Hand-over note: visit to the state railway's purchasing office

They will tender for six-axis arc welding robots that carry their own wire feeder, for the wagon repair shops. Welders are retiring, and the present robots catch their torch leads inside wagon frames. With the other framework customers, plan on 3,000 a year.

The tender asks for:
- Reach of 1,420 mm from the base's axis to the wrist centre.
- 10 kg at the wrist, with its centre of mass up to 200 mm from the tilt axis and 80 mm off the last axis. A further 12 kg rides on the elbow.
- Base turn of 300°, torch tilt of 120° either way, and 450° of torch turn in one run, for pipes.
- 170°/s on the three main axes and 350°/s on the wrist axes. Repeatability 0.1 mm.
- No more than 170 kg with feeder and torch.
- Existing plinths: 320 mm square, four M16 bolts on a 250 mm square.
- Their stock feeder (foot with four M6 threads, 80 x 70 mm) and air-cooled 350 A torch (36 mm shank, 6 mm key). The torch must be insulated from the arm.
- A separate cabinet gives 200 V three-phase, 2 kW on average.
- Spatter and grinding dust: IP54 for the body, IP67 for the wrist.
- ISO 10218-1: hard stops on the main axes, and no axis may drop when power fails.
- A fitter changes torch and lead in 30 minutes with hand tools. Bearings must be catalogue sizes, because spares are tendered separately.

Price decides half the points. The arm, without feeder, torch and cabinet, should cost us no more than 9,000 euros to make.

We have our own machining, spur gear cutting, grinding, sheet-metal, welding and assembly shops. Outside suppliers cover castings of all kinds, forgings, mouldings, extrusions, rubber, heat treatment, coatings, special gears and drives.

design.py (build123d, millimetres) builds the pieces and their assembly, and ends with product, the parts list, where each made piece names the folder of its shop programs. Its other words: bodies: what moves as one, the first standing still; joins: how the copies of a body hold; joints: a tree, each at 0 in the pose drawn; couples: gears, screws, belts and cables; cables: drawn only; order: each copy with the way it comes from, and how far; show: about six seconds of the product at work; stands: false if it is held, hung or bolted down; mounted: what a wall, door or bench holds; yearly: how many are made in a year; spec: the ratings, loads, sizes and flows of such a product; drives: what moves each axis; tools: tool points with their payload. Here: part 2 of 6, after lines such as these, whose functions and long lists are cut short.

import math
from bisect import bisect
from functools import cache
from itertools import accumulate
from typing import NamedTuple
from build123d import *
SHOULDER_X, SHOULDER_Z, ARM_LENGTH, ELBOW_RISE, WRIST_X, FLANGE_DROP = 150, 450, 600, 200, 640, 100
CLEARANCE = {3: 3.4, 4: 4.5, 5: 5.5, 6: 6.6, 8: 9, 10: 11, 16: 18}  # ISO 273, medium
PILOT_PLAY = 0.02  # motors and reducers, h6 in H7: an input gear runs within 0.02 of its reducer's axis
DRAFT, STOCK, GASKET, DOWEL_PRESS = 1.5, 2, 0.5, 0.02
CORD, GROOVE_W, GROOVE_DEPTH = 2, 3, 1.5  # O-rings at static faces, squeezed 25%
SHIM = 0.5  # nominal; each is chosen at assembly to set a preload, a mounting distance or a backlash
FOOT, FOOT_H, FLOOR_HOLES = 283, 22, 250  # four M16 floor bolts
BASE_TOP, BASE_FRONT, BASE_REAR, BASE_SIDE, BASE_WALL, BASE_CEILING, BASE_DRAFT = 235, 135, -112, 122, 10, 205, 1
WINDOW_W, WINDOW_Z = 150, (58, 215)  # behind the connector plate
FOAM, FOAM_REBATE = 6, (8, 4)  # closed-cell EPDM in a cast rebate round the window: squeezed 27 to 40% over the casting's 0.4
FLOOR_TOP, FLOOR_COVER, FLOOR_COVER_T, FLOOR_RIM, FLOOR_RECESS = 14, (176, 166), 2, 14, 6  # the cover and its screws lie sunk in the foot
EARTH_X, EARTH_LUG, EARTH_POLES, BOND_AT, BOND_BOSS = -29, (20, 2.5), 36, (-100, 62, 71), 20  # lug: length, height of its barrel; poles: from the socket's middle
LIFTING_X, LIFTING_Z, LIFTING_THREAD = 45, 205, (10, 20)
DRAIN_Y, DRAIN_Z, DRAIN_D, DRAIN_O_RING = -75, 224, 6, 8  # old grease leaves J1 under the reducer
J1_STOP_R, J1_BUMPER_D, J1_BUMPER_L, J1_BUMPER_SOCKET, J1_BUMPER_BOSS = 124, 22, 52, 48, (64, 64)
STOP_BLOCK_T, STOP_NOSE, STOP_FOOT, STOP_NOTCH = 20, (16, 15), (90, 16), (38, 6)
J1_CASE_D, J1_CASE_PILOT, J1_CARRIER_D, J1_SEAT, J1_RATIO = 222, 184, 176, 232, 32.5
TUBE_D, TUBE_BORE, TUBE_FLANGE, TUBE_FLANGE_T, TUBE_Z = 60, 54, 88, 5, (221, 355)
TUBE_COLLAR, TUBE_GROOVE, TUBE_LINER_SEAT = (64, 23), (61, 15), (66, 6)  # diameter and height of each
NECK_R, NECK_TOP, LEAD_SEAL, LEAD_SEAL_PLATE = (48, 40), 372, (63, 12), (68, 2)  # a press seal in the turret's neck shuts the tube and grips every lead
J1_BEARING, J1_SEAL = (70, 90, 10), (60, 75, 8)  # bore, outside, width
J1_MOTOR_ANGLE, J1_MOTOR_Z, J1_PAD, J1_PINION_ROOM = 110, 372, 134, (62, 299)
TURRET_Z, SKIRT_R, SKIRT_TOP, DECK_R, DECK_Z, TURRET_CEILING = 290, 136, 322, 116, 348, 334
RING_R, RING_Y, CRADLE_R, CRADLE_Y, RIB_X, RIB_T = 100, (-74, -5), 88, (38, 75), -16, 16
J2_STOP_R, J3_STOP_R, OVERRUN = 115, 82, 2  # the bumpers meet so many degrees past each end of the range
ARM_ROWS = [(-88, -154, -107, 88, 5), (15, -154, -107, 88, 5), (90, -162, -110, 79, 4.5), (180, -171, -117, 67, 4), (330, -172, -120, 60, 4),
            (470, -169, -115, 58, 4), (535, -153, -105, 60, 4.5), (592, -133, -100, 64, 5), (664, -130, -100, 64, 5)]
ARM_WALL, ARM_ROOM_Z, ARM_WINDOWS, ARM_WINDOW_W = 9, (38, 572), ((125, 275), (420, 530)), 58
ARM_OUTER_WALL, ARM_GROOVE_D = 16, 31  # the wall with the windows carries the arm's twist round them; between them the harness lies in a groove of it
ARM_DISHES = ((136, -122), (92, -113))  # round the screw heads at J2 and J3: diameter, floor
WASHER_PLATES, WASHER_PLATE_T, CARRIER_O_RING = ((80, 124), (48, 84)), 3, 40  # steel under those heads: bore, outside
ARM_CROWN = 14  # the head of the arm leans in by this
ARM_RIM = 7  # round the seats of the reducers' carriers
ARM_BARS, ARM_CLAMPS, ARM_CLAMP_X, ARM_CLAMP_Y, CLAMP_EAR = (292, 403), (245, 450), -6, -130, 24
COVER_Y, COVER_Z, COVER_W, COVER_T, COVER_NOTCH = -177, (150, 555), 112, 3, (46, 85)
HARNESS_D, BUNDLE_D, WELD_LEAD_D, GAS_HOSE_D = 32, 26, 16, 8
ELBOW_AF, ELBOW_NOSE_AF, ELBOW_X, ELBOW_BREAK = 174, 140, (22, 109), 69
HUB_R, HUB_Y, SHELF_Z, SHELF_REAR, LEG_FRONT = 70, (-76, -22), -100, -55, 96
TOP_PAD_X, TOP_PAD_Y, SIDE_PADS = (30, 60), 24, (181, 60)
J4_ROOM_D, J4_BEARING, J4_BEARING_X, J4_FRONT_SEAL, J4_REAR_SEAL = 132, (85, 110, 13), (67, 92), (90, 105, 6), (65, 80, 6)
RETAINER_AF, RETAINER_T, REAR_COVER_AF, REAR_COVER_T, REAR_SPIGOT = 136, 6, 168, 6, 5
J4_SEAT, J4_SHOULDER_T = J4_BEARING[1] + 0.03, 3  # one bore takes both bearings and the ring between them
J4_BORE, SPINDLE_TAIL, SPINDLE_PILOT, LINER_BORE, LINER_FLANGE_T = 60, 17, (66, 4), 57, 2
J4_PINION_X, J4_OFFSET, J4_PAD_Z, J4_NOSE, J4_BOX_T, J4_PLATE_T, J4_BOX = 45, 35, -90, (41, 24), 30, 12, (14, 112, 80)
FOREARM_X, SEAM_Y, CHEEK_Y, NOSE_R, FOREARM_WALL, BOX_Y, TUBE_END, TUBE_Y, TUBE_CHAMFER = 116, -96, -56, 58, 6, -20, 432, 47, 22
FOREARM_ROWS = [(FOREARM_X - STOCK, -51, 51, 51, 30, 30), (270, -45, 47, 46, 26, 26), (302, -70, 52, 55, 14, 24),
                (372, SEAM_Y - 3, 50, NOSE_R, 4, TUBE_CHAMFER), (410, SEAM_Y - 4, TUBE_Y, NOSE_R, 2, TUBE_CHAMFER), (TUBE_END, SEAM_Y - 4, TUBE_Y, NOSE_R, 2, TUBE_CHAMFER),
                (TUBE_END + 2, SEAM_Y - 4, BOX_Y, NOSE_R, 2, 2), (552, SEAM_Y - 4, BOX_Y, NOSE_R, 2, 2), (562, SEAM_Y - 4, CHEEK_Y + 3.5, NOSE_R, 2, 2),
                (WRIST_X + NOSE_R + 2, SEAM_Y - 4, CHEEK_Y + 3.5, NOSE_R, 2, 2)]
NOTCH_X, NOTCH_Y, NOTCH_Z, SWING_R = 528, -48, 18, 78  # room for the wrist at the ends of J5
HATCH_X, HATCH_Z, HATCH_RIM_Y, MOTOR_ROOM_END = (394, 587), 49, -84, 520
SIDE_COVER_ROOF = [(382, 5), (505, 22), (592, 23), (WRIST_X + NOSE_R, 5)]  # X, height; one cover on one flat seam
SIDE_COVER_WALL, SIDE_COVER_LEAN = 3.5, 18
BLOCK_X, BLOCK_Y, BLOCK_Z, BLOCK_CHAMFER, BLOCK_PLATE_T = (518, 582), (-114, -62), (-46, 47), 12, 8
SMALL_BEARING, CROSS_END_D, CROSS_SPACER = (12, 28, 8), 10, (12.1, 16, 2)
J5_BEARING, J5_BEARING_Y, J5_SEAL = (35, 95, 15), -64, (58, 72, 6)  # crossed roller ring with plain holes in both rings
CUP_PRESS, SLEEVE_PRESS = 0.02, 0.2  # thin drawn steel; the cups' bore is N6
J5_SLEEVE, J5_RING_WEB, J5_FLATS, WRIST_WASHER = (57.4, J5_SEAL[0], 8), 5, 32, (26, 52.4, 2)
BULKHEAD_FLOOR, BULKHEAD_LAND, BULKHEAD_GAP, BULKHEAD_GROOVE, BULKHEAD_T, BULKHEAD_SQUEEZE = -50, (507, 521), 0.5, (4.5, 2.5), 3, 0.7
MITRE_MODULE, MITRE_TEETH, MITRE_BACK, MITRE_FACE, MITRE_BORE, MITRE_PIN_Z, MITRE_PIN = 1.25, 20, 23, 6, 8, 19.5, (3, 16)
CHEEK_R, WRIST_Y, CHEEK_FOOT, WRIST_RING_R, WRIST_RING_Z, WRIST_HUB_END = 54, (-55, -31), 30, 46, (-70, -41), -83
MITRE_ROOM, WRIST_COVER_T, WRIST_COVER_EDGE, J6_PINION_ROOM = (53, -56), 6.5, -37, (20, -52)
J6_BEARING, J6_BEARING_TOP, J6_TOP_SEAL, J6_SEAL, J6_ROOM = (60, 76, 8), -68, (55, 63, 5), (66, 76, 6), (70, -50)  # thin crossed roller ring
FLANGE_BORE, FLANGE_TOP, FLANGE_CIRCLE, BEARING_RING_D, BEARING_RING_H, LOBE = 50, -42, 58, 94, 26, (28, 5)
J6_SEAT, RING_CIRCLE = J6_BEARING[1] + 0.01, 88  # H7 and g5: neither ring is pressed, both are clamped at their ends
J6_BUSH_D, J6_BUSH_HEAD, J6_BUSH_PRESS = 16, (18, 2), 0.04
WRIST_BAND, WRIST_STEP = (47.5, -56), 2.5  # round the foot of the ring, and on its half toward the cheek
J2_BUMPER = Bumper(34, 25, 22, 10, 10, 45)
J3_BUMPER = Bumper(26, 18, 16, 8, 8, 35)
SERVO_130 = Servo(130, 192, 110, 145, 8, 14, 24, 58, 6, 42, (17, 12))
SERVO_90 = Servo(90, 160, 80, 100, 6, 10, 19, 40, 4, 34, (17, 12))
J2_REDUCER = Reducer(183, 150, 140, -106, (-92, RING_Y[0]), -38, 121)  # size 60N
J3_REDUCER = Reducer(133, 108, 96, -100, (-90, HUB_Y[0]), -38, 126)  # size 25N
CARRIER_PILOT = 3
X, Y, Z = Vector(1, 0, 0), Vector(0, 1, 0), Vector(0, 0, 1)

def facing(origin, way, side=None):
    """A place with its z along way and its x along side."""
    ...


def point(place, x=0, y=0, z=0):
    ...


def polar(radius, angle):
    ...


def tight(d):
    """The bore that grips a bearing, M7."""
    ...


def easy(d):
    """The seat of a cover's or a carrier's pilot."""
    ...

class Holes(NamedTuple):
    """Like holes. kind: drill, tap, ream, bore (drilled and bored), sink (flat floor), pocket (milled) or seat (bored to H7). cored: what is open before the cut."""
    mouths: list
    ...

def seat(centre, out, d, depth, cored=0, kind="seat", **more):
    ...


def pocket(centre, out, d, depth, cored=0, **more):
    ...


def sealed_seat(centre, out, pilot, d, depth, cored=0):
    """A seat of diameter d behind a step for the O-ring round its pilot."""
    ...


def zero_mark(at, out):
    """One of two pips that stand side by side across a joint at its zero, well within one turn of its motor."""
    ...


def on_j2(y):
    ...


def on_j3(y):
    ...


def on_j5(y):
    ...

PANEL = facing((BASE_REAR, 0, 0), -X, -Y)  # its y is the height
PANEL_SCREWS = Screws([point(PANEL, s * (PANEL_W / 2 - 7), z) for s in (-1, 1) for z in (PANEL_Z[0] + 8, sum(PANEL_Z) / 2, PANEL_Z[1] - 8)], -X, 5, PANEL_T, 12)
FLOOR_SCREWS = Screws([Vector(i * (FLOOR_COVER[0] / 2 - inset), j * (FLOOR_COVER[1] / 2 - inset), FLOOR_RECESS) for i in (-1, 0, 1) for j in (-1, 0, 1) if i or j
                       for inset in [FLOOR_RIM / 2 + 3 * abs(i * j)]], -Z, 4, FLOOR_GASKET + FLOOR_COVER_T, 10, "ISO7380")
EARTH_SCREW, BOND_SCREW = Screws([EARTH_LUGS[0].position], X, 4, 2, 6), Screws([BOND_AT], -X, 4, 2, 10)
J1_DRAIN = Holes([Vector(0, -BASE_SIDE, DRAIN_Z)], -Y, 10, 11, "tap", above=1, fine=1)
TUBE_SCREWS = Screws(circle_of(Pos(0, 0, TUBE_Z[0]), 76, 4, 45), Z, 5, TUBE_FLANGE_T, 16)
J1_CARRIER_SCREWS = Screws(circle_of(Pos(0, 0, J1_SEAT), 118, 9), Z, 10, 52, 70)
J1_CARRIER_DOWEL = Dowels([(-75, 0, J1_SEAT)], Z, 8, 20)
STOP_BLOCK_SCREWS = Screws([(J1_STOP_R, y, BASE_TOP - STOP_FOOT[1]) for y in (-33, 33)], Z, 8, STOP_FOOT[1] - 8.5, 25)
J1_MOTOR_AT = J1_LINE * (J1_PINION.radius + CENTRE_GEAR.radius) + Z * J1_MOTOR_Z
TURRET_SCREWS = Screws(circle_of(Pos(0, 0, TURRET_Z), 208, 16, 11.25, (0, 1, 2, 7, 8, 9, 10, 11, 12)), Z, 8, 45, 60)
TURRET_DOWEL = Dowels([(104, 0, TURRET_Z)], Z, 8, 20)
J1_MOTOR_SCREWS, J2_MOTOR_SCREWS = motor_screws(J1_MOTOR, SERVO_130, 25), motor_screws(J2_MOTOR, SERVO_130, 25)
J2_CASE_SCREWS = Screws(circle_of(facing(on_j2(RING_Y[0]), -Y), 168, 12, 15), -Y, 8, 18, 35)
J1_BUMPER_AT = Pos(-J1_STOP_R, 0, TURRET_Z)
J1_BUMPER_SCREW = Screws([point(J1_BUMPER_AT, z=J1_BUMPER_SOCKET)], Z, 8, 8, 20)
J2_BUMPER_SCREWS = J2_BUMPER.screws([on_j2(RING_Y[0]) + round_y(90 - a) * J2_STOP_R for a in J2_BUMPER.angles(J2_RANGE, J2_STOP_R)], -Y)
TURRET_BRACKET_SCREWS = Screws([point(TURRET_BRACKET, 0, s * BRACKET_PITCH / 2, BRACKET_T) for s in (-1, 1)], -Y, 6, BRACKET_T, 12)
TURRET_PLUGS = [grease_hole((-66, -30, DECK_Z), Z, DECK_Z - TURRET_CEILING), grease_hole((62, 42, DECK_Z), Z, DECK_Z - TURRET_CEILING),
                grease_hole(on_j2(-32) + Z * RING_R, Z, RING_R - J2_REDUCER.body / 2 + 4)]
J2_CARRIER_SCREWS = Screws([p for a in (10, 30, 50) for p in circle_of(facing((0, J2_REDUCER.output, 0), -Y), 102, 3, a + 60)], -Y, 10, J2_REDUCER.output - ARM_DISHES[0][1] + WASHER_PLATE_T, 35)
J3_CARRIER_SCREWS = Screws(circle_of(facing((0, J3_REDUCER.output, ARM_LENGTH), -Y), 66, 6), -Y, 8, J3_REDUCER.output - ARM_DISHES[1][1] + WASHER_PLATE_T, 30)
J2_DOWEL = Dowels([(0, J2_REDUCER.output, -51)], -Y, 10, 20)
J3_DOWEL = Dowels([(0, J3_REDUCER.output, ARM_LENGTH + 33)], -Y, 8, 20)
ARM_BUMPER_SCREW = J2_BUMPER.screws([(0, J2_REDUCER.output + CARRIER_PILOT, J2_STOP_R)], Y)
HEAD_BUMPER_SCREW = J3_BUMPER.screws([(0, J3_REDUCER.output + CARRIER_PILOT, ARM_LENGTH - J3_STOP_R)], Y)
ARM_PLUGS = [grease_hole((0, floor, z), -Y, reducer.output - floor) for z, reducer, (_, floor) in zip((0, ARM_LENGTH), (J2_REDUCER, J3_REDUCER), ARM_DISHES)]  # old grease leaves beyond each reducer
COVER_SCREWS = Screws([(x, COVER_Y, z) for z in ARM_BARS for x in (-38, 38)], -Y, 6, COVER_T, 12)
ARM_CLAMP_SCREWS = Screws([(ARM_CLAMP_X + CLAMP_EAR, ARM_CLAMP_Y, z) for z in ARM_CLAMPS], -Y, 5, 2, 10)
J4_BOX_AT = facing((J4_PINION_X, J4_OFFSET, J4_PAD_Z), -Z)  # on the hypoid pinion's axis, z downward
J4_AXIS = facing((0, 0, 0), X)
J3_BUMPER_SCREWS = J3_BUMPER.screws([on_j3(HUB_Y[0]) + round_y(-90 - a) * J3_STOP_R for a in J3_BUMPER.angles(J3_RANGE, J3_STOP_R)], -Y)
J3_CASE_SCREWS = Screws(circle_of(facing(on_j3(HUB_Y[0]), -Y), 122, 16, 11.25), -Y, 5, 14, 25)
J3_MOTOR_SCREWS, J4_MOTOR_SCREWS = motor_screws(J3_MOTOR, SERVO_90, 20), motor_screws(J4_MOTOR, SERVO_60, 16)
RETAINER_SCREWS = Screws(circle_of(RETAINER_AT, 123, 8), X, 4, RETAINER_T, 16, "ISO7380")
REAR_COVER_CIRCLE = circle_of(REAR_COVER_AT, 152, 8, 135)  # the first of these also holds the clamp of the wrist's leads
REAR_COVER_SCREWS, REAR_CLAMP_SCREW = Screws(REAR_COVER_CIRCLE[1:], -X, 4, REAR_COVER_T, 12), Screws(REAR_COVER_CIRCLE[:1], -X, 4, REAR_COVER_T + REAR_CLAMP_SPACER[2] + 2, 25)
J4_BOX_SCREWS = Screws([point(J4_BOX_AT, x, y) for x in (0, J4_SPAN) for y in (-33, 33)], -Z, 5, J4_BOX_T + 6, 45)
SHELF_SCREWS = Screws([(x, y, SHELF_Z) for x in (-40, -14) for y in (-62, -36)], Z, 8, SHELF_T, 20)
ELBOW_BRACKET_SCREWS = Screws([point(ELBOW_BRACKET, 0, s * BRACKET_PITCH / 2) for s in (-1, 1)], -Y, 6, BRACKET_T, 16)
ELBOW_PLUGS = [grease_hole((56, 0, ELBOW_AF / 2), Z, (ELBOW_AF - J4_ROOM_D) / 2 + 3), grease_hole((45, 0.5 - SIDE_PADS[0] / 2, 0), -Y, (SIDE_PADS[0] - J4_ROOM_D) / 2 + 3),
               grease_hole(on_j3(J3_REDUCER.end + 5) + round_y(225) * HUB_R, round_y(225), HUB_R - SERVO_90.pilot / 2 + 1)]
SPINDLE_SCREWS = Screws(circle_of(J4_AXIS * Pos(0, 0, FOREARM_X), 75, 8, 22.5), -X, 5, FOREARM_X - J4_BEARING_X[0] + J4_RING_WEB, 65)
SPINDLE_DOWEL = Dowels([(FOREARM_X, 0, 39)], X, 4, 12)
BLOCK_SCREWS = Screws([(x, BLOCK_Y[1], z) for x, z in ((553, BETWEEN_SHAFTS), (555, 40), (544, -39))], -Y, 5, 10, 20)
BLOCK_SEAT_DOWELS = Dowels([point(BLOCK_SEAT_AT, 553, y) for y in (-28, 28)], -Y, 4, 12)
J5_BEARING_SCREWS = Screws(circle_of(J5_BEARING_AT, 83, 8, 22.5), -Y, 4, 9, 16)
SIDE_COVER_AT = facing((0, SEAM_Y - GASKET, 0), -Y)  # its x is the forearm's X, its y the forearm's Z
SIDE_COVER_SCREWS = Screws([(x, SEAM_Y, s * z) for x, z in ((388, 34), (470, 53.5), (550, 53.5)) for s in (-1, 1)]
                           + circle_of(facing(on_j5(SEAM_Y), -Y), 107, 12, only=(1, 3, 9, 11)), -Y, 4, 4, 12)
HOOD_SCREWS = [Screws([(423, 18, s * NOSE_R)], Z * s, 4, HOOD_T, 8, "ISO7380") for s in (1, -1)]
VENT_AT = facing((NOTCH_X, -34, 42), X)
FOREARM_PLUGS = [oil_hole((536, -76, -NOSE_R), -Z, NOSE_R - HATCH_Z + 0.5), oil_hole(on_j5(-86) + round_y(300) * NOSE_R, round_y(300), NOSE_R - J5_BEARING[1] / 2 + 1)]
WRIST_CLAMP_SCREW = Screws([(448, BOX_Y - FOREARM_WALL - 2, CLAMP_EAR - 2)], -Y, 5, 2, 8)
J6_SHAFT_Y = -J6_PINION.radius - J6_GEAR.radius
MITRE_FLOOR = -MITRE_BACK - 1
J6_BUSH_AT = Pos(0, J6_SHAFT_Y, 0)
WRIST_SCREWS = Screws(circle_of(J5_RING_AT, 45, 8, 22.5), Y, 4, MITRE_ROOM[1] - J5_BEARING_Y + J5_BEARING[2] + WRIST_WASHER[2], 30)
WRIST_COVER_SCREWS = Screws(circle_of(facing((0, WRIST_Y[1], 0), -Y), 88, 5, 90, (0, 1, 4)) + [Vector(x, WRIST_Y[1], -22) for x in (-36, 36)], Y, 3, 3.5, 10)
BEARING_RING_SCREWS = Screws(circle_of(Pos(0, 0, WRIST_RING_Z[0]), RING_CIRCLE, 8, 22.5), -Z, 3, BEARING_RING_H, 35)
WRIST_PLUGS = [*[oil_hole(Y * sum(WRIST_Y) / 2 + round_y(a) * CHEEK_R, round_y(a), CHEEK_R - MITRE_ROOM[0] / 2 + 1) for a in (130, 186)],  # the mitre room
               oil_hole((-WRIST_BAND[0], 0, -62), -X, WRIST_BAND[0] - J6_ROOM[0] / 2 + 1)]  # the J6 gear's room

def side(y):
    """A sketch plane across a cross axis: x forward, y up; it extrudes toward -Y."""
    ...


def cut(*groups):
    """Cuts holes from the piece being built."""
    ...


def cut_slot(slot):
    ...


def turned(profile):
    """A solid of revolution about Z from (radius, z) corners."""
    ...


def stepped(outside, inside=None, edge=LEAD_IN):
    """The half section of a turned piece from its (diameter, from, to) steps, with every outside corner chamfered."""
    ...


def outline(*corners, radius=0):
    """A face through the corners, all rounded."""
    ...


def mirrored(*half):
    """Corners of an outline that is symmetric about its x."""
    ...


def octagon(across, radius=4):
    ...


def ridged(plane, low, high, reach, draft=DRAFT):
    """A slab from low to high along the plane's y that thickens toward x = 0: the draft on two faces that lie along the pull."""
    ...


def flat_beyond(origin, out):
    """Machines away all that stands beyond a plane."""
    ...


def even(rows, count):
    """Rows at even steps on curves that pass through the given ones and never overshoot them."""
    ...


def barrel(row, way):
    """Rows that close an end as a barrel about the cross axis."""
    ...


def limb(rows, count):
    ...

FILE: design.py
@cache
def faceted_section(x, y0, y1, half, left, right):
    """A section of the forearm: chamfered, its edges rounded, its sides leaning in from the parting."""
    lean = lambda chamfer: (half - chamfer) * math.tan(math.radians(DRAFT))
    with BuildSketch(Plane.YZ.offset(x)) as shape:
        add(outline(*mirrored((y1, 0), (y1 - lean(right), half - right), (y1 - lean(right) - right, half), (y0 + lean(left) + left, half), (y0 + lean(left), half - left), (y0, 0))))
        for chamfer, corners in ((left, lambda v: v.X < (y0 + y1) / 2), (right, lambda v: v.X > (y0 + y1) / 2)):
            fillet([v for v in shape.vertices() if abs(v.Y) > 1 and corners(v)], min(0.8 * chamfer, 8))
    return shape.sketch.face()


def bent_strip(line, thickness, radius):
    """The section of a bent sheet: line is its inner face, which turns left."""
    ways = [(Vector(b) - Vector(a)).normalized() for a, b in zip(line, line[1:])]
    normals = [Vector(w.Y, -w.X) for w in ways]
    mitres = [normals[0], *((a + b) / (1 + a.dot(b)) for a, b in zip(normals, normals[1:])), normals[-1]]
    outer = [tuple(Vector(p) + m * thickness)[:2] for p, m in zip(line, mitres)]
    with BuildSketch(mode=Mode.PRIVATE) as strip:
        with BuildLine():
            FilletPolyline(*line, radius=radius)
            FilletPolyline(*outer, radius=radius + thickness)
            Line(line[0], outer[0])
            Line(line[-1], outer[-1])
        make_face()
    return strip.sketch.face()


UP = (Align.CENTER, Align.CENTER, Align.MIN)


# Base

def base_side(z):
    return BASE_SIDE + (BASE_TOP + STOCK - z) * math.tan(math.radians(BASE_DRAFT))


BASE_PLAN = mirrored((BASE_FRONT, 58), (70, BASE_SIDE), (-92, BASE_SIDE), (BASE_REAR - STOCK, 100))
BASE_ROOM = mirrored((BASE_FRONT - 16, 50), (65, BASE_SIDE - BASE_WALL), (-80, BASE_SIDE - BASE_WALL), (BASE_REAR + 20, 100))
PANEL_FOOT, BASE_DECK = FOOT_H + 12, 18
FLOOR_POINTS = [Vector(s * FLOOR_HOLES / 2, t * FLOOR_HOLES / 2, FOOT_H) for s in (-1, 1) for t in (-1, 1)]
LIFTING_HOLES = [Holes([Vector(x, way * base_side(LIFTING_Z), LIFTING_Z) for x in (-LIFTING_X, LIFTING_X)], Vector(0, way, math.tan(math.radians(BASE_DRAFT))).normalized(), *LIFTING_THREAD, "tap", above=1)
                 for way in (-1, 1)]
DRAIN_MOUTH = Vector(0, DRAIN_Y, J1_SEAT)
BASE_HOLES = [seat((0, 0, BASE_TOP), Z, easy(J1_CARRIER_D), BASE_TOP - J1_SEAT), seat((0, 0, J1_SEAT), Z, TUBE_FLANGE, J1_SEAT - TUBE_Z[0], TUBE_BORE),
              pocket((0, 0, TUBE_Z[0]), Z, *TUBE_LINER_SEAT, TUBE_BORE), J1_CARRIER_SCREWS.tapped(J1_SEAT - BASE_CEILING), J1_CARRIER_DOWEL.reamed(-1),
              TUBE_SCREWS.tapped(TUBE_Z[0] - BASE_CEILING), STOP_BLOCK_SCREWS.tapped(), zero_mark((0, -J1_CASE_D / 2 - 3, BASE_TOP), Z),
              pocket(DRAIN_MOUTH, Z, DRAIN_O_RING + 2 * CORD + 1, GROOVE_DEPTH), Holes([DRAIN_MOUTH], Z, DRAIN_D, J1_SEAT - DRAIN_Z + 1),
              FLOOR_SCREWS.tapped(FLOOR_TOP - FLOOR_RECESS)]
BASE_OPEN_HOLES = [Holes(FLOOR_POINTS, Z, CLEARANCE[16], FOOT_H + STOCK, through=True), *LIFTING_HOLES]
BASE_JIG_HOLES = [*BASE_OPEN_HOLES, J1_DRAIN, Holes(J1_DRAIN.mouths, -Y, DRAIN_D + 1, BASE_SIDE + DRAIN_Y + 4), PANEL_SCREWS.tapped(), BOND_SCREW.tapped()]


def floor_plan(inset):
    """The floor cover's recess, and what lies within it."""
    long, wide = (size / 2 - inset for size in FLOOR_COVER)
    return outline(*mirrored((long, wide), (-long, wide)), radius=max(16 - inset, 8))


def window_plan(outset):
    """The window behind the connector plate, and what lies round it."""
    wide, high = WINDOW_W / 2 + outset, (WINDOW_Z[1] - WINDOW_Z[0]) / 2 + outset
    return Pos(0, sum(WINDOW_Z) / 2) * outline(*mirrored((wide, high), (-wide, high)), radius=8 + outset)


def stop_notch():
    """The floor of the notch whose ends take the stop block's thrust."""
    long, corner = STOP_NOTCH
    inner, half = J1_STOP_R - STOP_BLOCK_T / 2 - corner, STOP_FOOT[0] / 2
    return Pos(0, 0, BASE_TOP - STOP_FOOT[1]) * outline(*mirrored((inner + long, half), (inner, half)), radius=corner)


@cache
def base_outside():
    with BuildPart() as base:
        with BuildSketch(Plane.XY.offset(-STOCK)):
            RectangleRounded(FOOT + 2, FOOT + 2, 14)
        extrude(amount=FOOT_H + STOCK, taper=2)
        fillet(base.edges().group_by(Axis.Z)[-1], 2)
        extrude(Pos(0, 0, BASE_TOP + STOCK) * outline(*BASE_PLAN, radius=18), FOOT_H - BASE_TOP - STOCK, taper=-BASE_DRAFT)
        fillet(base.edges().group_by(Axis.Z)[-1], 5)
        fillet([e for face in base.faces().filter_by(Plane.XY) for wire in face.inner_wires() for e in wire.edges()], 1.5)
    return base.part


@cache
def base_core():
    """The room for the harness, with prints at the floor and the window; the last forms the wall behind the connector plate."""
    with BuildPart() as core:
        extrude(Pos(0, 0, BASE_TOP - BASE_DECK) * outline(*BASE_ROOM, radius=12), BASE_DECK - BASE_TOP + FLOOR_TOP, taper=-BASE_DRAFT)
        fillet(core.edges().group_by(Axis.Z)[-1] + core.edges().group_by(Axis.Z)[0], 6)
        extrude(Pos(0, 0, FLOOR_TOP) * floor_plan(FLOOR_RIM), -FLOOR_TOP - 30)
        with Locations((0, 0, BASE_CEILING)):  # a ring for the reducer's screws
            Cone(72, 88, BASE_TOP - BASE_DECK - BASE_CEILING + 1, align=UP, mode=Mode.SUBTRACT)
        with Locations((J1_STOP_R, 0, BASE_CEILING + 7)):  # a ledge under the stop block, and bosses for its screws
            Box(STOP_BLOCK_T + 24, STOP_FOOT[0] + 8, BASE_DECK, align=UP, mode=Mode.SUBTRACT)
        with Locations(*STOP_BLOCK_SCREWS.at(-29)):
            Cone(10, 14, 29, align=UP, mode=Mode.SUBTRACT)
        with Locations(*[facing(p, Y * -math.copysign(1, p.Y)) for holes in LIFTING_HOLES for p in holes.mouths]):  # bosses for the eyebolts
            Cone(16, 12, LIFTING_THREAD[1] + 9, align=UP, mode=Mode.SUBTRACT)
        with Locations(facing(J1_DRAIN.mouths[0], Y)):  # a rib round the drain
            Cylinder(11, BASE_SIDE + DRAIN_Y, align=UP, mode=Mode.SUBTRACT)
        with Locations((0, 0, BASE_CEILING - 10)):
            Cylinder(TUBE_BORE / 2, J1_SEAT - BASE_CEILING + 11, align=UP)
        extrude(PANEL * Pos(0, 0, -40) * window_plan(0), 45, dir=-X)
        extrude(PANEL * Pos(0, 0, -FOAM_REBATE[1]) * window_plan(FOAM_REBATE[0]), 2 * FOAM_REBATE[1], dir=-X)
        with Locations(facing(BOND_AT, X)):  # the earth boss, masked from the paint, on a web in the window's corner
            Cylinder(BOND_BOSS / 2, 18, align=UP, mode=Mode.SUBTRACT)
            with Locations((BOND_BOSS / 4, -BOND_BOSS / 4, 4)):
                Box(1.5 * BOND_BOSS + 2, 1.5 * BOND_BOSS + 2, 12, align=UP, mode=Mode.SUBTRACT)
        with Locations((BASE_REAR, 0, PANEL_FOOT)):
            Box(35, 2 * BASE_SIDE - 20, BASE_TOP + 10 - PANEL_FOOT, align=(Align.MAX, Align.CENTER, Align.MIN))
    return core.part


def make_base():
    with BuildPart() as base:
        add(base_outside())
        add(base_core(), mode=Mode.SUBTRACT)
        flat_beyond((0, 0, 0), -Z)
        flat_beyond((0, 0, BASE_TOP), Z)
        extrude(floor_plan(0), FLOOR_RECESS, mode=Mode.SUBTRACT)
        extrude(stop_notch(), STOP_FOOT[1], dir=Z, mode=Mode.SUBTRACT)
        cut(*BASE_HOLES, *BASE_JIG_HOLES)
    return base.part


# Turret

SHOULDER_PLAN = ((SHOULDER_X - RING_R - 2, DECK_Z - 12), (SHOULDER_X - RING_R, SHOULDER_Z), (SHOULDER_X + 66, SHOULDER_Z - 75), (SHOULDER_X + 24, 322), (100, 304))
RIB_PLAN = ((RIB_X - 2, DECK_Z - 12), (RIB_X, 410), (SHOULDER_X - 58, SHOULDER_Z + 78), (SHOULDER_X - 58, DECK_Z - 12))
TURRET_FACE = ((RIB_X - 20, DECK_Z + 3), (132, DECK_Z + 3), (132, 300), (270, 300), (270, 570), (RIB_X - 20, 570))  # machined toward the arm
MOTOR_FACE_D, J2_WALL = 170, 20
J1_BEARING_TOP = TURRET_CEILING + J1_BEARING[2]
J1_PILOT_H = J1_BEARING[2] + 3  # the pilot enters first, and then the centre bearing slides into its G7 seat
TURRET_HOLES = [seat((0, 0, TURRET_Z), -Z, J1_CASE_PILOT, J1_PILOT_H + 2, J1_CASE_PILOT - 5), pocket((0, 0, TURRET_CEILING - 2), -Z, 104, 2, TUBE_BORE),
                seat((0, 0, TURRET_CEILING), -Z, J1_BEARING[1] + PILOT_PLAY, J1_BEARING[2], TUBE_BORE), pocket((0, 0, J1_BEARING_TOP), -Z, 84, 1, TUBE_BORE),
                seat((0, 0, J1_BEARING_TOP + 1), -Z, J1_SEAL[1], J1_SEAL[2] + 1, TUBE_BORE),
                pocket((0, 0, J1_BEARING_TOP + 10), -Z, LEAD_SEAL[0], NECK_TOP - J1_BEARING_TOP - 9, TUBE_BORE, through=True),
                seat(J1_BUMPER_AT.position, -Z, J1_BUMPER_D, J1_BUMPER_SOCKET), J1_BUMPER_SCREW.clear(), J1_BUMPER_SCREW.sunk(J1_BUMPER_BOSS[1] - J1_BUMPER_SOCKET),
                TURRET_SCREWS.clear(), TURRET_SCREWS.sunk(J1_BUMPER_BOSS[1]),
                seat(J1_MOTOR_AT, Z, SERVO_130.pilot, SERVO_130.shoulder, J1_PINION_ROOM[0]), J1_MOTOR_SCREWS.tapped(),
                seat(on_j2(RING_Y[0]), -Y, J2_REDUCER.body, J2_REDUCER.end - RING_Y[0] + 2, J2_REDUCER.body - 5), J2_CASE_SCREWS.tapped(), *J2_BUMPER.holes(J2_BUMPER_SCREWS),
                TURRET_BRACKET_SCREWS.tapped(), pocket(on_j2(RING_Y[1] + 6), Y, MOTOR_FACE_D, 6, SERVO_130.pilot - 5),
                seat(on_j2(RING_Y[1]), Y, SERVO_130.pilot, J2_WALL, SERVO_130.pilot - 5, through=True), J2_MOTOR_SCREWS.tapped(), *TURRET_PLUGS]
TURRET_SLOT = TURRET_DOWEL.slot(Z * TURRET_Z)  # the pilot centres the turret, and the dowel clocks it


@cache
def turret_outside():
    with BuildPart() as shoulder:
        with BuildSketch(side(0)):
            with Locations((SHOULDER_X, SHOULDER_Z)):
                Circle(RING_R)
            add(outline(*SHOULDER_PLAN))
            with Locations((J2_BUMPER_SCREWS.points[1].X, J2_BUMPER_SCREWS.points[1].Z)):
                Circle(J2_BUMPER.d / 2 + 4)
        extrude(amount=100, both=True)
        with BuildSketch(side(CRADLE_Y[1] + 25)):  # the cradle is open round the motor
            with Locations((SHOULDER_X, SHOULDER_Z)):
                Circle(CRADLE_R)
            add(outline((0, 290), (118, 290), (118, SHOULDER_Z), (270, SHOULDER_Z), (270, 570), (0, 570)))
        extrude(amount=CRADLE_Y[1] + 25 - RING_Y[1] - STOCK, mode=Mode.SUBTRACT)
        extrude(side(RING_Y[0] - 20) * outline(*RIB_PLAN), -20 - RIB_T)
        with Locations(facing(J2_BUMPER_SCREWS.points[0], Y)):
            Cylinder(J2_BUMPER.d / 2 + 4, 66)
        extrude(Plane.YZ * outline((RING_Y[0] - STOCK - 4.5, 290), (CRADLE_Y[1], 290), (CRADLE_Y[1], 345), (CRADLE_Y[0], SHOULDER_Z), (CRADLE_Y[0], 560), (RING_Y[0] - STOCK, 560)),
                300, both=True, mode=Mode.INTERSECT)
    with BuildPart() as turret:
        with BuildSketch(Plane.XZ) as section:
            add(outline((0, TURRET_Z - STOCK), (SKIRT_R + 1, TURRET_Z - STOCK), (SKIRT_R, SKIRT_TOP), (DECK_R, DECK_Z), (NECK_R[0], DECK_Z), (NECK_R[1], NECK_TOP), (0, NECK_TOP)))
            fillet([v for v in section.vertices() if v.X > 1 and v.Y > TURRET_Z], 6)
        revolve(axis=Axis.Z)
        add(shoulder.part)
        with Locations(J1_BUMPER_AT * Pos(0, 0, -STOCK)):
            Cone(J1_BUMPER_BOSS[0] / 2 + 0.5, J1_BUMPER_BOSS[0] / 2 - 2, J1_BUMPER_BOSS[1] + STOCK, align=UP)
        with Locations((J1_MOTOR_AT.X, J1_MOTOR_AT.Y, TURRET_Z + 1)):
            Cone(38, 64, DECK_Z + 6 - TURRET_Z, align=UP)
        with BuildSketch(Plane.XY.offset(DECK_Z + 4)):
            with Locations((J1_MOTOR_AT.X, J1_MOTOR_AT.Y)):
                RectangleRounded(J1_PAD, J1_PAD, 16)
        extrude(amount=J1_MOTOR_Z + STOCK - DECK_Z - 4, taper=2)
    return turret.part


@cache
def turret_cores():
    """The gear room of J1 and the reducer's room of J2, each with its prints."""
    with BuildPart() as gears:
        with Locations((0, 0, TURRET_Z - 30)):
            Cylinder(J1_CASE_PILOT / 2 - 2.5, TURRET_CEILING - TURRET_Z + 30, align=UP)
        fillet(gears.edges().group_by(Axis.Z)[-1], 3)
        with Locations((0, 0, TURRET_CEILING - STOCK)):
            Cylinder(50, STOCK, align=UP, mode=Mode.SUBTRACT)
        with Locations((0, 0, TURRET_Z)):
            Cylinder(TUBE_BORE / 2, NECK_TOP + 30 - TURRET_Z, align=UP)
        with Locations((J1_MOTOR_AT.X, J1_MOTOR_AT.Y, J1_PINION_ROOM[1])):
            Cylinder(J1_PINION_ROOM[0] / 2, 100, align=UP)
    with BuildPart() as reducer:
        with Locations(facing(on_j2(RING_Y[0] - 35), Y)):
            add(turned(stepped([(J2_REDUCER.body - 5, 0, 35 + RING_Y[1] - RING_Y[0] - J2_WALL), (SERVO_130.pilot - 5, 35 + RING_Y[1] - RING_Y[0] - J2_WALL, 135)], edge=3)))
    return gears.part, reducer.part


def make_turret():
    with BuildPart() as turret:
        add(turret_outside())
        add(turret_cores(), mode=Mode.SUBTRACT)
        flat_beyond((0, 0, TURRET_Z), -Z)
        with Locations((J1_MOTOR_AT.X, J1_MOTOR_AT.Y, J1_MOTOR_Z)):
            Box(J1_PAD + 2, J1_PAD + 2, 5, align=UP, mode=Mode.SUBTRACT)
        extrude(side(RING_Y[0]) * outline(*TURRET_FACE, radius=9), 10, mode=Mode.SUBTRACT)
        cut(*TURRET_HOLES)
        cut_slot(TURRET_SLOT)
    return turret.part


# Lower arm

ARM_JOINTS = ((0, J2_REDUCER, *ARM_DISHES[0]), (ARM_LENGTH, J3_REDUCER, *ARM_DISHES[1]))
ARM_HOLES = [*[seat((0, reducer.output + CARRIER_PILOT, z), Y, easy(reducer.carrier), CARRIER_PILOT) for z, reducer, *_ in ARM_JOINTS],
             *[pocket((0, floor - 3, z), -Y, d - 2, 3) for z, _, d, floor in ARM_JOINTS],
             *[screws.clear(screws.grip - WASHER_PLATE_T) for screws in (J2_CARRIER_SCREWS, J3_CARRIER_SCREWS)],
             J2_DOWEL.reamed(1), *J2_BUMPER.holes(ARM_BUMPER_SCREW), *J3_BUMPER.holes(HEAD_BUMPER_SCREW), COVER_SCREWS.tapped(),
             Holes(ARM_CLAMP_SCREWS.at(3), -Y, 20, 3, "sink"), *ARM_PLUGS]
ARM_SLOT = J3_DOWEL.slot((0, J3_REDUCER.output, ARM_LENGTH))
ARM_JIG_HOLES = [ARM_CLAMP_SCREWS.tapped()._replace(depth=9), *[zero_mark((-reducer.carrier / 2 - ARM_RIM, reducer.output, z), -X) for z, reducer, *_ in ARM_JOINTS]]

@cache
def arm_outside():
    head = [(z, y0 + ARM_CROWN * (z - ARM_LENGTH) / (ARM_ROWS[-1][0] - ARM_LENGTH), *rest) for z, y0, *rest in barrel(ARM_ROWS[-1], -1)[::-1]]
    with BuildPart() as arm:
        add(limb(barrel(ARM_ROWS[0], 1) + ARM_ROWS[1:-1] + head, 44))
        for (z, reducer, *_), bumper, stop in zip(ARM_JOINTS, (J2_BUMPER, J3_BUMPER), (J2_STOP_R, -J3_STOP_R)):
            with BuildPart():
                with BuildSketch(side(reducer.output - 14)):
                    with Locations((0, z)):
                        Circle(reducer.carrier / 2 + ARM_RIM)
                    with Locations((0, z + stop / 2)):
                        SlotCenterToCenter(abs(stop), bumper.d + 10, rotation=90)
                extrude(amount=-30)
                add(ridged(Plane.XY, -200, reducer.output + CARRIER_PILOT + STOCK, 80), mode=Mode.INTERSECT)
        with BuildPart():  # bars that carry the cable cover
            with BuildSketch(Plane.XZ.offset(-COVER_Y - 22)):
                for z in ARM_BARS:
                    with Locations((0, z)):
                        add(outline(*mirrored((48, 8), (0, 10), (-48, 8)), radius=4))
            extrude(amount=30)
            add(ridged(Plane.XY, COVER_Y - STOCK, 0, 50), mode=Mode.INTERSECT)
    return arm.part


@cache
def arm_cores():
    """The harness's way, with prints in both windows, and the dishes round the screw heads."""
    rows = [(z, y0 + ARM_OUTER_WALL, y1 - ARM_WALL, half - ARM_WALL, n) for z, y0, y1, half, n in even(ARM_ROWS[1:-1], 60) if ARM_ROOM_Z[0] <= z <= ARM_ROOM_Z[1]]
    with BuildPart() as way:
        add(limb(rows, 16))
        with Locations((ARM_CLAMP_X, ARM_CLAMP_Y - clamp_loop(BUNDLE_D)[2], ARM_CLAMPS[0])):
            Cylinder(ARM_GROOVE_D / 2, ARM_CLAMPS[1] - ARM_CLAMPS[0], align=UP)
        with BuildSketch(side(0)):  # walls round the dishes
            for z, _, d, _ in ARM_JOINTS:
                with Locations((0, z)):
                    Circle(d / 2 + 7)
        extrude(amount=200, mode=Mode.SUBTRACT)
        with BuildSketch(side(ARM_CLAMP_Y - 4)):
            for low, high in ARM_WINDOWS:
                with Locations((0, (low + high) / 2)):
                    SlotOverall(high - low, ARM_WINDOW_W, rotation=90)
        extrude(amount=65)
        for screws, d, reach, back in ((ARM_CLAMP_SCREWS, 18, 2, 14), (ARM_BUMPER_SCREW, 32, 0, 39), (HEAD_BUMPER_SCREW, 24, 0, 28), (COVER_SCREWS, 16, -2, 18)):  # bosses for the threads
            with Locations(*[facing(p, -screws.out) for p in screws.at(reach)]):
                Cylinder(d / 2, back + reach, align=UP, mode=Mode.SUBTRACT)
    dishes = [facing((0, floor - STOCK, z), -Y) * turned(stepped([(d, 0, 55)], edge=1)) for z, _, d, floor in ARM_JOINTS]
    return way.part, *dishes


def make_lower_arm():
    with BuildPart() as arm:
        add(arm_outside())
        add(arm_cores(), mode=Mode.SUBTRACT)
        flat_beyond((0, COVER_Y, 0), -Y)
        flat_beyond((0, J3_REDUCER.output + CARRIER_PILOT, 0), Y)
        with Locations((0, J2_REDUCER.output + CARRIER_PILOT, 0)):
            Box(200, 10, 320, align=(Align.CENTER, Align.MIN, Align.CENTER), mode=Mode.SUBTRACT)
        cut(*ARM_HOLES, *ARM_JIG_HOLES)
        cut_slot(ARM_SLOT)
    return arm.part


# Elbow

LEG_PLAN = ((-HUB_R, -ELBOW_RISE), (SHELF_REAR, SHELF_Z + STOCK), (0, SHELF_Z + STOCK + 1.5), (ELBOW_X[0] - STOCK, SHELF_Z + STOCK + 1), (ELBOW_X[0] - STOCK, -26),
            (LEG_FRONT, -28), (LEG_FRONT, 6 - ELBOW_RISE), (HUB_R - 21, -ELBOW_RISE - 49))
LEG_FACE_TOP, SHELF_CORNER, J3_WALL, J3_MOTOR_FACE_D = -88, 9, 13, 122
J4_SHOULDER_D = J4_BEARING[1] - 8
J4_ROOM_X, J4_SHOULDER_X = ELBOW_X[0] + REAR_SPIGOT + 1, J4_BEARING_X[0] - J4_SHOULDER_T
J3_MOTOR_SEAT = seat(on_j3(HUB_Y[1]), Y, SERVO_90.pilot, J3_WALL + 1, SERVO_90.pilot - 4, through=True)
ELBOW_HOLES = [*sealed_seat((ELBOW_X[0], 0, 0), -X, J4_ROOM_D, easy(J4_ROOM_D), REAR_SPIGOT + 1, J4_ROOM_D - 6),
               pocket((J4_ROOM_X, 0, 0), -X, J4_ROOM_D - 2, J4_SHOULDER_X - J4_ROOM_X, J4_SHOULDER_D),
               *sealed_seat((ELBOW_X[1], 0, 0), X, J4_BEARING[1], J4_SEAT, ELBOW_X[1] - J4_BEARING_X[0], J4_SHOULDER_D),
               REAR_CLAMP_SCREW.tapped()._replace(mouths=REAR_COVER_CIRCLE), RETAINER_SCREWS.tapped(),
               seat(on_j3(HUB_Y[0]), -Y, J3_REDUCER.body, J3_REDUCER.end - HUB_Y[0] + 2, J3_REDUCER.body - 4), J3_CASE_SCREWS.tapped(), ELBOW_BRACKET_SCREWS.tapped(),
               pocket(on_j3(HUB_Y[1] + 5), Y, J3_MOTOR_FACE_D, 5, SERVO_90.pilot - 4), J3_MOTOR_SEAT, *J3_BUMPER.holes(J3_BUMPER_SCREWS),
               J3_MOTOR_SCREWS.tapped(), seat(J4_BOX_AT.position, -Z, J4_NOSE[0], J4_NOSE[1] + 1),
               Holes([point(J4_BOX_AT, 0, 0, -J4_NOSE[1] - 1)], -Z, 24, 28, "sink"), J4_BOX_SCREWS.tapped(), SHELF_SCREWS.tapped(),
               Holes([Vector(x, s * TOP_PAD_Y, ELBOW_AF / 2) for x in TOP_PAD_X for s in (-1, 1)], Z, 6, 11, "tap", above=1), *ELBOW_PLUGS]


@cache
def elbow_outside():
    rear = ELBOW_X[0] - STOCK
    with BuildPart() as elbow:
        loft([Plane.YZ.offset(x) * octagon(across, 6) for x, across in ((rear, ELBOW_AF + 1.5), (ELBOW_BREAK, ELBOW_AF - 0.5), (ELBOW_X[1] + STOCK, ELBOW_NOSE_AF - STOCK))], ruled=True)
        with BuildSketch(Plane.YZ.offset(rear)):  # a pad on each side
            RectangleRounded(*SIDE_PADS, 2)
        extrude(amount=ELBOW_BREAK - 2 - rear, taper=1)
        with BuildPart():  # the leg and its hub
            with BuildSketch(side(0)):
                add(outline(*LEG_PLAN))
                with Locations((0, -ELBOW_RISE)):
                    Circle(HUB_R)
            extrude(amount=100)
            add(ridged(Plane.XY, HUB_Y[0] - 1.5, HUB_Y[1] + 1.5, 100, 1), mode=Mode.INTERSECT)
        with BuildSketch(Plane.YZ.offset(rear)):  # pad for the J4 drive
            with Locations((J4_OFFSET, J4_PAD_Z + 26)):
                RectangleRounded(J4_BOX[2] + 4, 59, 4)
        extrude(amount=ELBOW_BREAK + 21 - rear, taper=1)
    return elbow.part


@cache
def elbow_cores():
    ceiling, wall = J4_SHOULDER_X - STOCK, HUB_Y[1] - J3_WALL
    gears = J4_AXIS * turned(stepped([(J4_ROOM_D - 6, -5, ceiling), (J4_SHOULDER_D, ceiling, ELBOW_X[1] + 25)], edge=1))
    reducer = facing(on_j3(0), Y) * turned(stepped([(J3_REDUCER.body - 4, HUB_Y[0] - 28, wall), (SERVO_90.pilot - 4, wall, HUB_Y[1] + 25)], edge=1))
    return gears, reducer


def make_elbow_housing():
    with BuildPart() as elbow:
        add(elbow_outside())
        add(elbow_cores(), mode=Mode.SUBTRACT)
        flat_beyond((ELBOW_X[1], 0, 0), X)
        with BuildSketch(side(0)):  # the rear face and the shelf's seat
            with Locations((ELBOW_X[0], SHELF_Z)):
                RectangleRounded(120, 220, SHELF_CORNER, align=(Align.MAX, Align.MIN))
        extrude(amount=100, both=True, mode=Mode.SUBTRACT)
        with Locations((0, HUB_Y[0], LEG_FACE_TOP)):
            Box(220, 10, 200, align=(Align.CENTER, Align.MAX, Align.MAX), mode=Mode.SUBTRACT)
        with Locations(J4_BOX_AT):
            Box(120, J4_BOX[2] + 6, 6, align=UP, mode=Mode.SUBTRACT)
        cut(*ELBOW_HOLES)
    return elbow.part


# Forearm

THROAT_END, HATCH_FLOOR = FOREARM_X + 24, J5_BEARING_Y - STOCK
BLOCK_SEAT = ((MOTOR_ROOM_END - 10, -HATCH_Z + 0.5), (HATCH_X[1] - 0.5, -HATCH_Z + 0.5), (HATCH_X[1] - 0.5, HATCH_Z - 0.5), (MOTOR_ROOM_END - 10, HATCH_Z - 0.5))
FOREARM_HOLES = [seat((FOREARM_X, 0, 0), -X, SPINDLE_PILOT[0], SPINDLE_PILOT[1] + LINER_FLANGE_T, J4_BORE), SPINDLE_SCREWS.tapped(), SPINDLE_DOWEL.reamed(1), BLOCK_SEAT_DOWELS.reamed(-1),
                 seat(on_j5(SEAM_Y), -Y, J5_BEARING[1], J5_BEARING_Y - SEAM_Y, J5_SEAL[1] - 4), SIDE_COVER_SCREWS.tapped()._replace(depth=9),
                 pocket(on_j5(CHEEK_Y + 6), Y, 2 * SWING_R, 6, J5_SEAL[1] - 4), seat(on_j5(CHEEK_Y), Y, J5_SEAL[1], CHEEK_Y - J5_BEARING_Y, J5_SEAL[1] - 4, through=True)]
FOREARM_JIG_HOLES = [J5_BEARING_SCREWS.tapped(CHEEK_Y - J5_BEARING_Y), BLOCK_SCREWS.tapped()._replace(mouths=BLOCK_SCREWS.at(0)[:1]),
                     BLOCK_SCREWS.tapped(NOTCH_Y - BLOCK_Y[1])._replace(mouths=BLOCK_SCREWS.at(0)[1:]), WRIST_CLAMP_SCREW.tapped(FOREARM_WALL + 2),
                     *[screws.tapped(FOREARM_WALL + 1) for screws in HOOD_SCREWS], Holes([VENT_AT.position], X, 6, NOTCH_X - MOTOR_ROOM_END, "tap", True, above=1),
                     *FOREARM_PLUGS, zero_mark((FOREARM_X + 3, 0, -FOREARM_ROWS[0][3]), -Z), zero_mark(on_j5(CHEEK_Y - 3) - Z * NOSE_R, -Z)]
BULKHEAD_BAND = mirrored((BULKHEAD_LAND[1] + 6, HATCH_Z), (BULKHEAD_LAND[0] - 6, HATCH_Z))


@cache
def forearm_outside():
    with BuildPart() as forearm:
        loft([faceted_section(*row) for row in FOREARM_ROWS], ruled=True)
        with BuildSketch(side(0)):  # rounds the nose
            with Locations((WRIST_X, 0)):
                Rectangle(2 * NOSE_R, 3 * NOSE_R, align=(Align.MIN, Align.CENTER))
                Circle(NOSE_R, mode=Mode.SUBTRACT)
        extrude(amount=120, mode=Mode.SUBTRACT)
        for way in (1, -1):
            with BuildSketch(Plane.XY.offset(way * NOTCH_Z)):
                with Locations((NOTCH_X + 0.6, NOTCH_Y + 0.6)):
                    RectangleRounded(80, 60, 8, align=Align.MIN)
            extrude(amount=way * NOSE_R, taper=-DRAFT, mode=Mode.SUBTRACT)
    return forearm.part


@cache
def forearm_core():
    """The way for the conduit and the rooms for motors and gears, with prints at the neck, the hood and the hatch."""
    w, inner = FOREARM_WALL, NOSE_R - FOREARM_WALL
    rows = [(THROAT_END, -42, 42, 42, 25, 25), *[(x + 3, y0 + w + 2, y1 - w, half - w, max(left - 3, 5), right - 3) for x, y0, y1, half, left, right in FOREARM_ROWS[1:3]],
            (372, HATCH_RIM_Y, 50 - w, inner, 5, TUBE_CHAMFER - 3), (410, HATCH_RIM_Y, TUBE_Y - w, inner, 5, TUBE_CHAMFER - 3), (TUBE_END - w - 1, HATCH_RIM_Y, TUBE_Y - w, inner, 5, TUBE_CHAMFER - 3),
            (TUBE_END - w + 1, HATCH_RIM_Y, BOX_Y - w, inner, 5, 5), (MOTOR_ROOM_END, HATCH_RIM_Y, BOX_Y - w, inner, 5, 5)]
    with BuildPart() as core:
        loft([faceted_section(*row) for row in rows], ruled=True)
        with Locations(facing((FOREARM_X - 35, 0, 0), X)):
            Cylinder(J4_BORE / 2, THROAT_END - FOREARM_X + 40, align=UP)
        with BuildSketch(Plane.YZ.offset(TUBE_END - 20)):
            with Locations(((BOX_Y + TUBE_Y) / 2, 0)):
                SlotOverall(92, TUBE_Y - BOX_Y - 2 * w - 1, rotation=90)
        extrude(amount=60)
        with BuildSketch(side(HATCH_FLOOR)):
            with Locations((sum(HATCH_X) / 2, 0)):
                RectangleRounded(HATCH_X[1] - HATCH_X[0], 2 * HATCH_Z, 8)
            with Locations((WRIST_X, 0)):
                Circle(J5_BEARING[1] / 2 - STOCK)
        extrude(amount=60)
        with BuildSketch(side(HATCH_RIM_Y)):  # the hypoid pinions pass here
            with Locations((HATCH_X[1] + 15, 5)):
                Rectangle(60, 66)
        extrude(amount=HATCH_RIM_Y - HATCH_FLOOR + 60)
        with Locations(facing(on_j5(HATCH_FLOOR - 1), Y)):
            Cylinder(J5_SEAL[1] / 2 - STOCK, 38, align=UP)
        with BuildSketch(Plane.YZ.offset(BULKHEAD_LAND[0])):  # the land that the motor plate seals on
            add(outline(*mirrored((BULKHEAD_FLOOR + w, NOSE_R), (SEAM_Y - 4, NOSE_R), (SEAM_Y - 4, HATCH_Z - STOCK), (BULKHEAD_FLOOR - STOCK, HATCH_Z - STOCK))))
        extrude(amount=BULKHEAD_LAND[1] - BULKHEAD_LAND[0], mode=Mode.SUBTRACT)
        with Locations(facing(WRIST_CLAMP_SCREW.points[0], Y)):
            Cylinder(8, w, align=UP, mode=Mode.SUBTRACT)
    return core.part


def make_forearm():
    with BuildPart() as forearm:
        add(forearm_outside())
        add(forearm_core(), mode=Mode.SUBTRACT)
        flat_beyond((FOREARM_X, 0, 0), -X)
        flat_beyond((0, SEAM_Y, 0), -Y)
        extrude(side(BLOCK_Y[1]) * outline(*BLOCK_SEAT, radius=8), 6, mode=Mode.SUBTRACT)
        extrude(side(BULKHEAD_FLOOR) * outline(*BULKHEAD_BAND, radius=8), BULKHEAD_FLOOR - SEAM_Y, mode=Mode.SUBTRACT)
        cut(*FOREARM_HOLES, *FOREARM_JIG_HOLES)
    return forearm.part


def cover_plan(inset):
    """The outline of the side cover and its gasket."""
    rear, half = SIDE_COVER_ROOF[0][0] + inset * (HATCH_X[0] - SIDE_COVER_ROOF[0][0]) / COVER_RIM, NOSE_R - inset
    with BuildSketch(mode=Mode.PRIVATE) as plan:
        with BuildLine():
            Polyline((WRIST_X, half), (rear, half), (rear, -half), (WRIST_X, -half))
            ThreePointArc((WRIST_X, -half), (WRIST_X + half, 0), (WRIST_X, half))
        make_face()
        fillet(plan.vertices().group_by(Axis.X)[0], 18 - inset)
    return plan.sketch.face()


COVER_RIM, DIE_STOCK = NOSE_R - HATCH_Z, 0.6
SIDE_COVER_HOLES = [h.seen_from(SIDE_COVER_AT) for h in (SIDE_COVER_SCREWS.clear(bottom=GASKET), SIDE_COVER_SCREWS.sunk(SIDE_COVER_ROOF[2][1] + 2))]


@cache
def side_cover_casting():
    with BuildPart() as cover:
        extrude(cover_plan(0), 26, taper=SIDE_COVER_LEAN)
        extrude(cover_plan(0), -DIE_STOCK, taper=3)
        with BuildSketch(Plane.XZ) as roof:
            add(outline((SIDE_COVER_ROOF[0][0] - 1, -1), (SIDE_COVER_ROOF[0][0] - 1, SIDE_COVER_ROOF[0][1]), *SIDE_COVER_ROOF[1:-1], (WRIST_X + NOSE_R + 1, SIDE_COVER_ROOF[-1][1]), (WRIST_X + NOSE_R + 1, -1)))
            fillet([v for v in roof.vertices() if v.Y > 10], 120)
        extrude(amount=70, both=True, mode=Mode.INTERSECT)
        with BuildPart(mode=Mode.SUBTRACT):
            extrude(Pos(0, 0, -1) * cover_plan(COVER_RIM - 0.2), 26, taper=SIDE_COVER_LEAN - 6)
            extrude(Pos(0, 0, -SIDE_COVER_WALL) * roof.sketch, 70, both=True, mode=Mode.INTERSECT)
    return cover.part


def make_side_cover():
    with BuildPart() as cover:
        add(side_cover_casting())
        flat_beyond((0, 0, 0), -Z)
        cut(*SIDE_COVER_HOLES)
    return cover.part


def bulkhead_plan(inset, radius=0):
    """The section of the oil room at the motor plate."""
    roof, lean = SEAM_Y - GASKET - SIDE_COVER_ROOF[1][1] + SIDE_COVER_WALL + inset, math.tan(math.radians(SIDE_COVER_LEAN - 6))
    half = HATCH_Z - inset
    return outline(*mirrored((BULKHEAD_FLOOR - inset, half), (SEAM_Y - GASKET, half), (roof, half - (SEAM_Y - GASKET - roof) * lean)), radius=radius)


def bulkhead_groove():
    return bulkhead_plan(BULKHEAD_GAP + BULKHEAD_GROOVE[1], 2)


def make_bulkhead():
    """The closed ring round the motor plate, squeezed 19%."""
    with BuildPart() as bulkhead:
        extrude(bulkhead_plan(-BULKHEAD_SQUEEZE), BULKHEAD_T, dir=Z)
        extrude(bulkhead_groove(), BULKHEAD_T, dir=Z, mode=Mode.SUBTRACT)
    return bulkhead.part


def make_side_gasket():
    with BuildPart() as gasket:
        extrude(cover_plan(0), -GASKET)
        extrude(cover_plan(COVER_RIM), -GASKET, mode=Mode.SUBTRACT)
        cut(SIDE_COVER_SCREWS.clear().seen_from(SIDE_COVER_AT))
    return gasket.part


# Wrist housing

CROSS_COLLAR = MITRE_BACK + 1
CROSS_BEARINGS_Y = [J6_SHAFT_Y - CROSS_COLLAR - SHIM - k * SMALL_BEARING[2] for k in (0, 1)]  # their faces toward the cheek
CROSS_SHOULDER_Y = CROSS_BEARINGS_Y[1] - SMALL_BEARING[2]
CROSS_SLEEVE = SMALL_BEARING[1] - 4, SMALL_BEARING[1] - 0.1, MITRE_ROOM[1] - CROSS_BEARINGS_Y[0]  # the washer plate bears on it, and it on the outer rings
CHEEK_FACE_EDGE, MITRE_CORE = WRIST_COVER_EDGE - 1, MITRE_ROOM[0] - 5
J6_BUSH_SEAT = J6_PINION_ROOM[1] + J6_BUSH_HEAD[1]
KNOCK_OUT = Holes([Vector(0, MITRE_ROOM[1], -MITRE_PIN_Z)], Y, 3.5, MITRE_ROOM[1] - J5_BEARING_Y, through=True)  # the J6 shaft's pin is driven on into this to free its mitre gear
J6_SEAL_TOP = WRIST_RING_Z[1] - 2
WRIST_HOLES = [pocket((0, WRIST_Y[1], 0), Y, MITRE_ROOM[0], WRIST_Y[1] - MITRE_ROOM[1], above=3),
               seat((0, MITRE_ROOM[1], 0), Y, tight(SMALL_BEARING[1]), MITRE_ROOM[1] - CROSS_SHOULDER_Y), Holes([Vector(0, CROSS_SHOULDER_Y, 0)], Y, CROSS_SLEEVE[0], CROSS_SHOULDER_Y - WRIST_HUB_END, through=True),
               WRIST_SCREWS.clear(bottom=J5_BEARING[2]), WRIST_COVER_SCREWS.tapped(),
               seat((0, 0, WRIST_RING_Z[0]), -Z, J6_SEAT, J6_BEARING_TOP - WRIST_RING_Z[0], FLANGE_BORE), pocket((0, 0, J6_BEARING_TOP), -Z, J6_ROOM[0], J6_ROOM[1] - J6_BEARING_TOP, FLANGE_BORE),
               seat((0, 0, J6_ROOM[1]), -Z, J6_TOP_SEAL[1], J6_SEAL_TOP - J6_ROOM[1], FLANGE_BORE), pocket((0, 0, J6_SEAL_TOP), -Z, J6_TOP_SEAL[0] + 1.5, 6, FLANGE_BORE, through=True),
               Holes([point(J6_BUSH_AT, z=WRIST_RING_Z[0])], -Z, J6_PINION_ROOM[0], J6_BUSH_SEAT - WRIST_RING_Z[0], "sink"),
               Holes([point(J6_BUSH_AT, z=J6_BUSH_SEAT)], -Z, J6_BUSH_D, MITRE_FLOOR - J6_BUSH_SEAT, "bore", True), BEARING_RING_SCREWS.tapped(), KNOCK_OUT]
WRIST_JIG_HOLES = [*WRIST_PLUGS, zero_mark((-CHEEK_R, WRIST_Y[0] + 3, 0), -X)]


@cache
def cheek_plan(foot):
    """The cheek's outline down to foot: a round head that tapers to the ring."""
    x, z = polar(CHEEK_R, -20)
    with BuildSketch(mode=Mode.PRIVATE) as plan:
        with BuildLine():
            ThreePointArc((x, z), (0, CHEEK_R), (-x, z))
            Polyline((-x, z), (-CHEEK_FOOT + 2, WRIST_RING_Z[0] - 5), (CHEEK_FOOT - 2, WRIST_RING_Z[0] - 5), (x, z))
        make_face()
        with Locations((0, foot)):
            Rectangle(3 * CHEEK_R, CHEEK_R, align=(Align.CENTER, Align.MAX), mode=Mode.SUBTRACT)
    return plan.sketch.face()


@cache
def wrist_outside():
    with BuildPart() as wrist:
        extrude(side(0) * cheek_plan(WRIST_RING_Z[0] - 4), 70, dir=-Y)
        add(ridged(Plane.XY, WRIST_Y[0] - 1, WRIST_Y[1] + 1, CHEEK_R + 1), mode=Mode.INTERSECT)
        for r, top, end in ((*WRIST_BAND, CHEEK_R), (WRIST_RING_R, WRIST_RING_Z[1] - 1, CHEEK_R), (WRIST_RING_R, WRIST_RING_Z[1] - 1 + WRIST_STEP, 5)):
            with BuildPart():
                Cylinder(r, 200)
                add(ridged(Plane.XZ, WRIST_RING_Z[0] - 4, top, r + 1), mode=Mode.INTERSECT)
                add(ridged(Plane.XY, -CHEEK_R, end, CHEEK_R), mode=Mode.INTERSECT)
        add(ridged(Plane.XZ, WRIST_RING_Z[0] - 1, 100, CHEEK_R + 1), mode=Mode.INTERSECT)
        for d, end in ((J5_SEAL[0], J5_BEARING_Y), (J5_BEARING[0], WRIST_HUB_END)):
            with BuildPart():
                with Locations(facing((0, WRIST_Y[0] + 5, 0), -Y)):
                    Cylinder(d / 2 + 1.5, 50, align=UP)
                add(ridged(Plane.XY, end - 1, 0, d), mode=Mode.INTERSECT)
    return wrist.part


@cache
def wrist_core():
    """The flange's bore and the mitre room, which meet in one print."""
    with BuildPart() as core:
        add(turned(stepped([(FLANGE_BORE, WRIST_RING_Z[0] - 22, FLANGE_BORE / 2 + 2)])))
        with Locations(facing((0, 0, 0), -Y)):
            add(turned(stepped([(MITRE_CORE, 0, -MITRE_ROOM[1] - STOCK)], edge=2)))
    return core.part


WRIST_HUB = ((J5_SLEEVE[0] + SLEEVE_PRESS, J5_BEARING_Y), (J5_BEARING[0] - 0.02, WRIST_HUB_END))  # diameter and end of the wear sleeve's seat and the bearing's pilot

FLATS_Y = J5_BEARING_Y - J5_BEARING[2] + 0.3


def make_wrist_housing():
    with BuildPart() as wrist:
        add(wrist_outside())
        add(wrist_core(), mode=Mode.SUBTRACT)
        flat_beyond((0, WRIST_Y[0], 0), -Y)
        with Locations(facing((0, 0, 0), -Y)):
            add(turned(stepped([(WRIST_HUB[0][0], -WRIST_Y[0] - 2, -WRIST_HUB[0][1]), (WRIST_HUB[1][0], -WRIST_HUB[0][1], -WRIST_HUB[1][1])])))
        with BuildSketch(side(FLATS_Y)):
            with GridLocations(J5_FLATS + 10, 1, 2, 1):
                Rectangle(10, J5_BEARING[0])
        extrude(amount=FLATS_Y - WRIST_HUB_END, mode=Mode.SUBTRACT)
        flat_beyond((0, 0, WRIST_RING_Z[0]), -Z)
        with Locations((0, WRIST_Y[1], CHEEK_FACE_EDGE)):
            Box(3 * CHEEK_R, 5, 2 * CHEEK_R, align=(Align.CENTER, Align.MIN, Align.MIN), mode=Mode.SUBTRACT)
        cut(*WRIST_HOLES, *WRIST_JIG_HOLES)
    return wrist.part
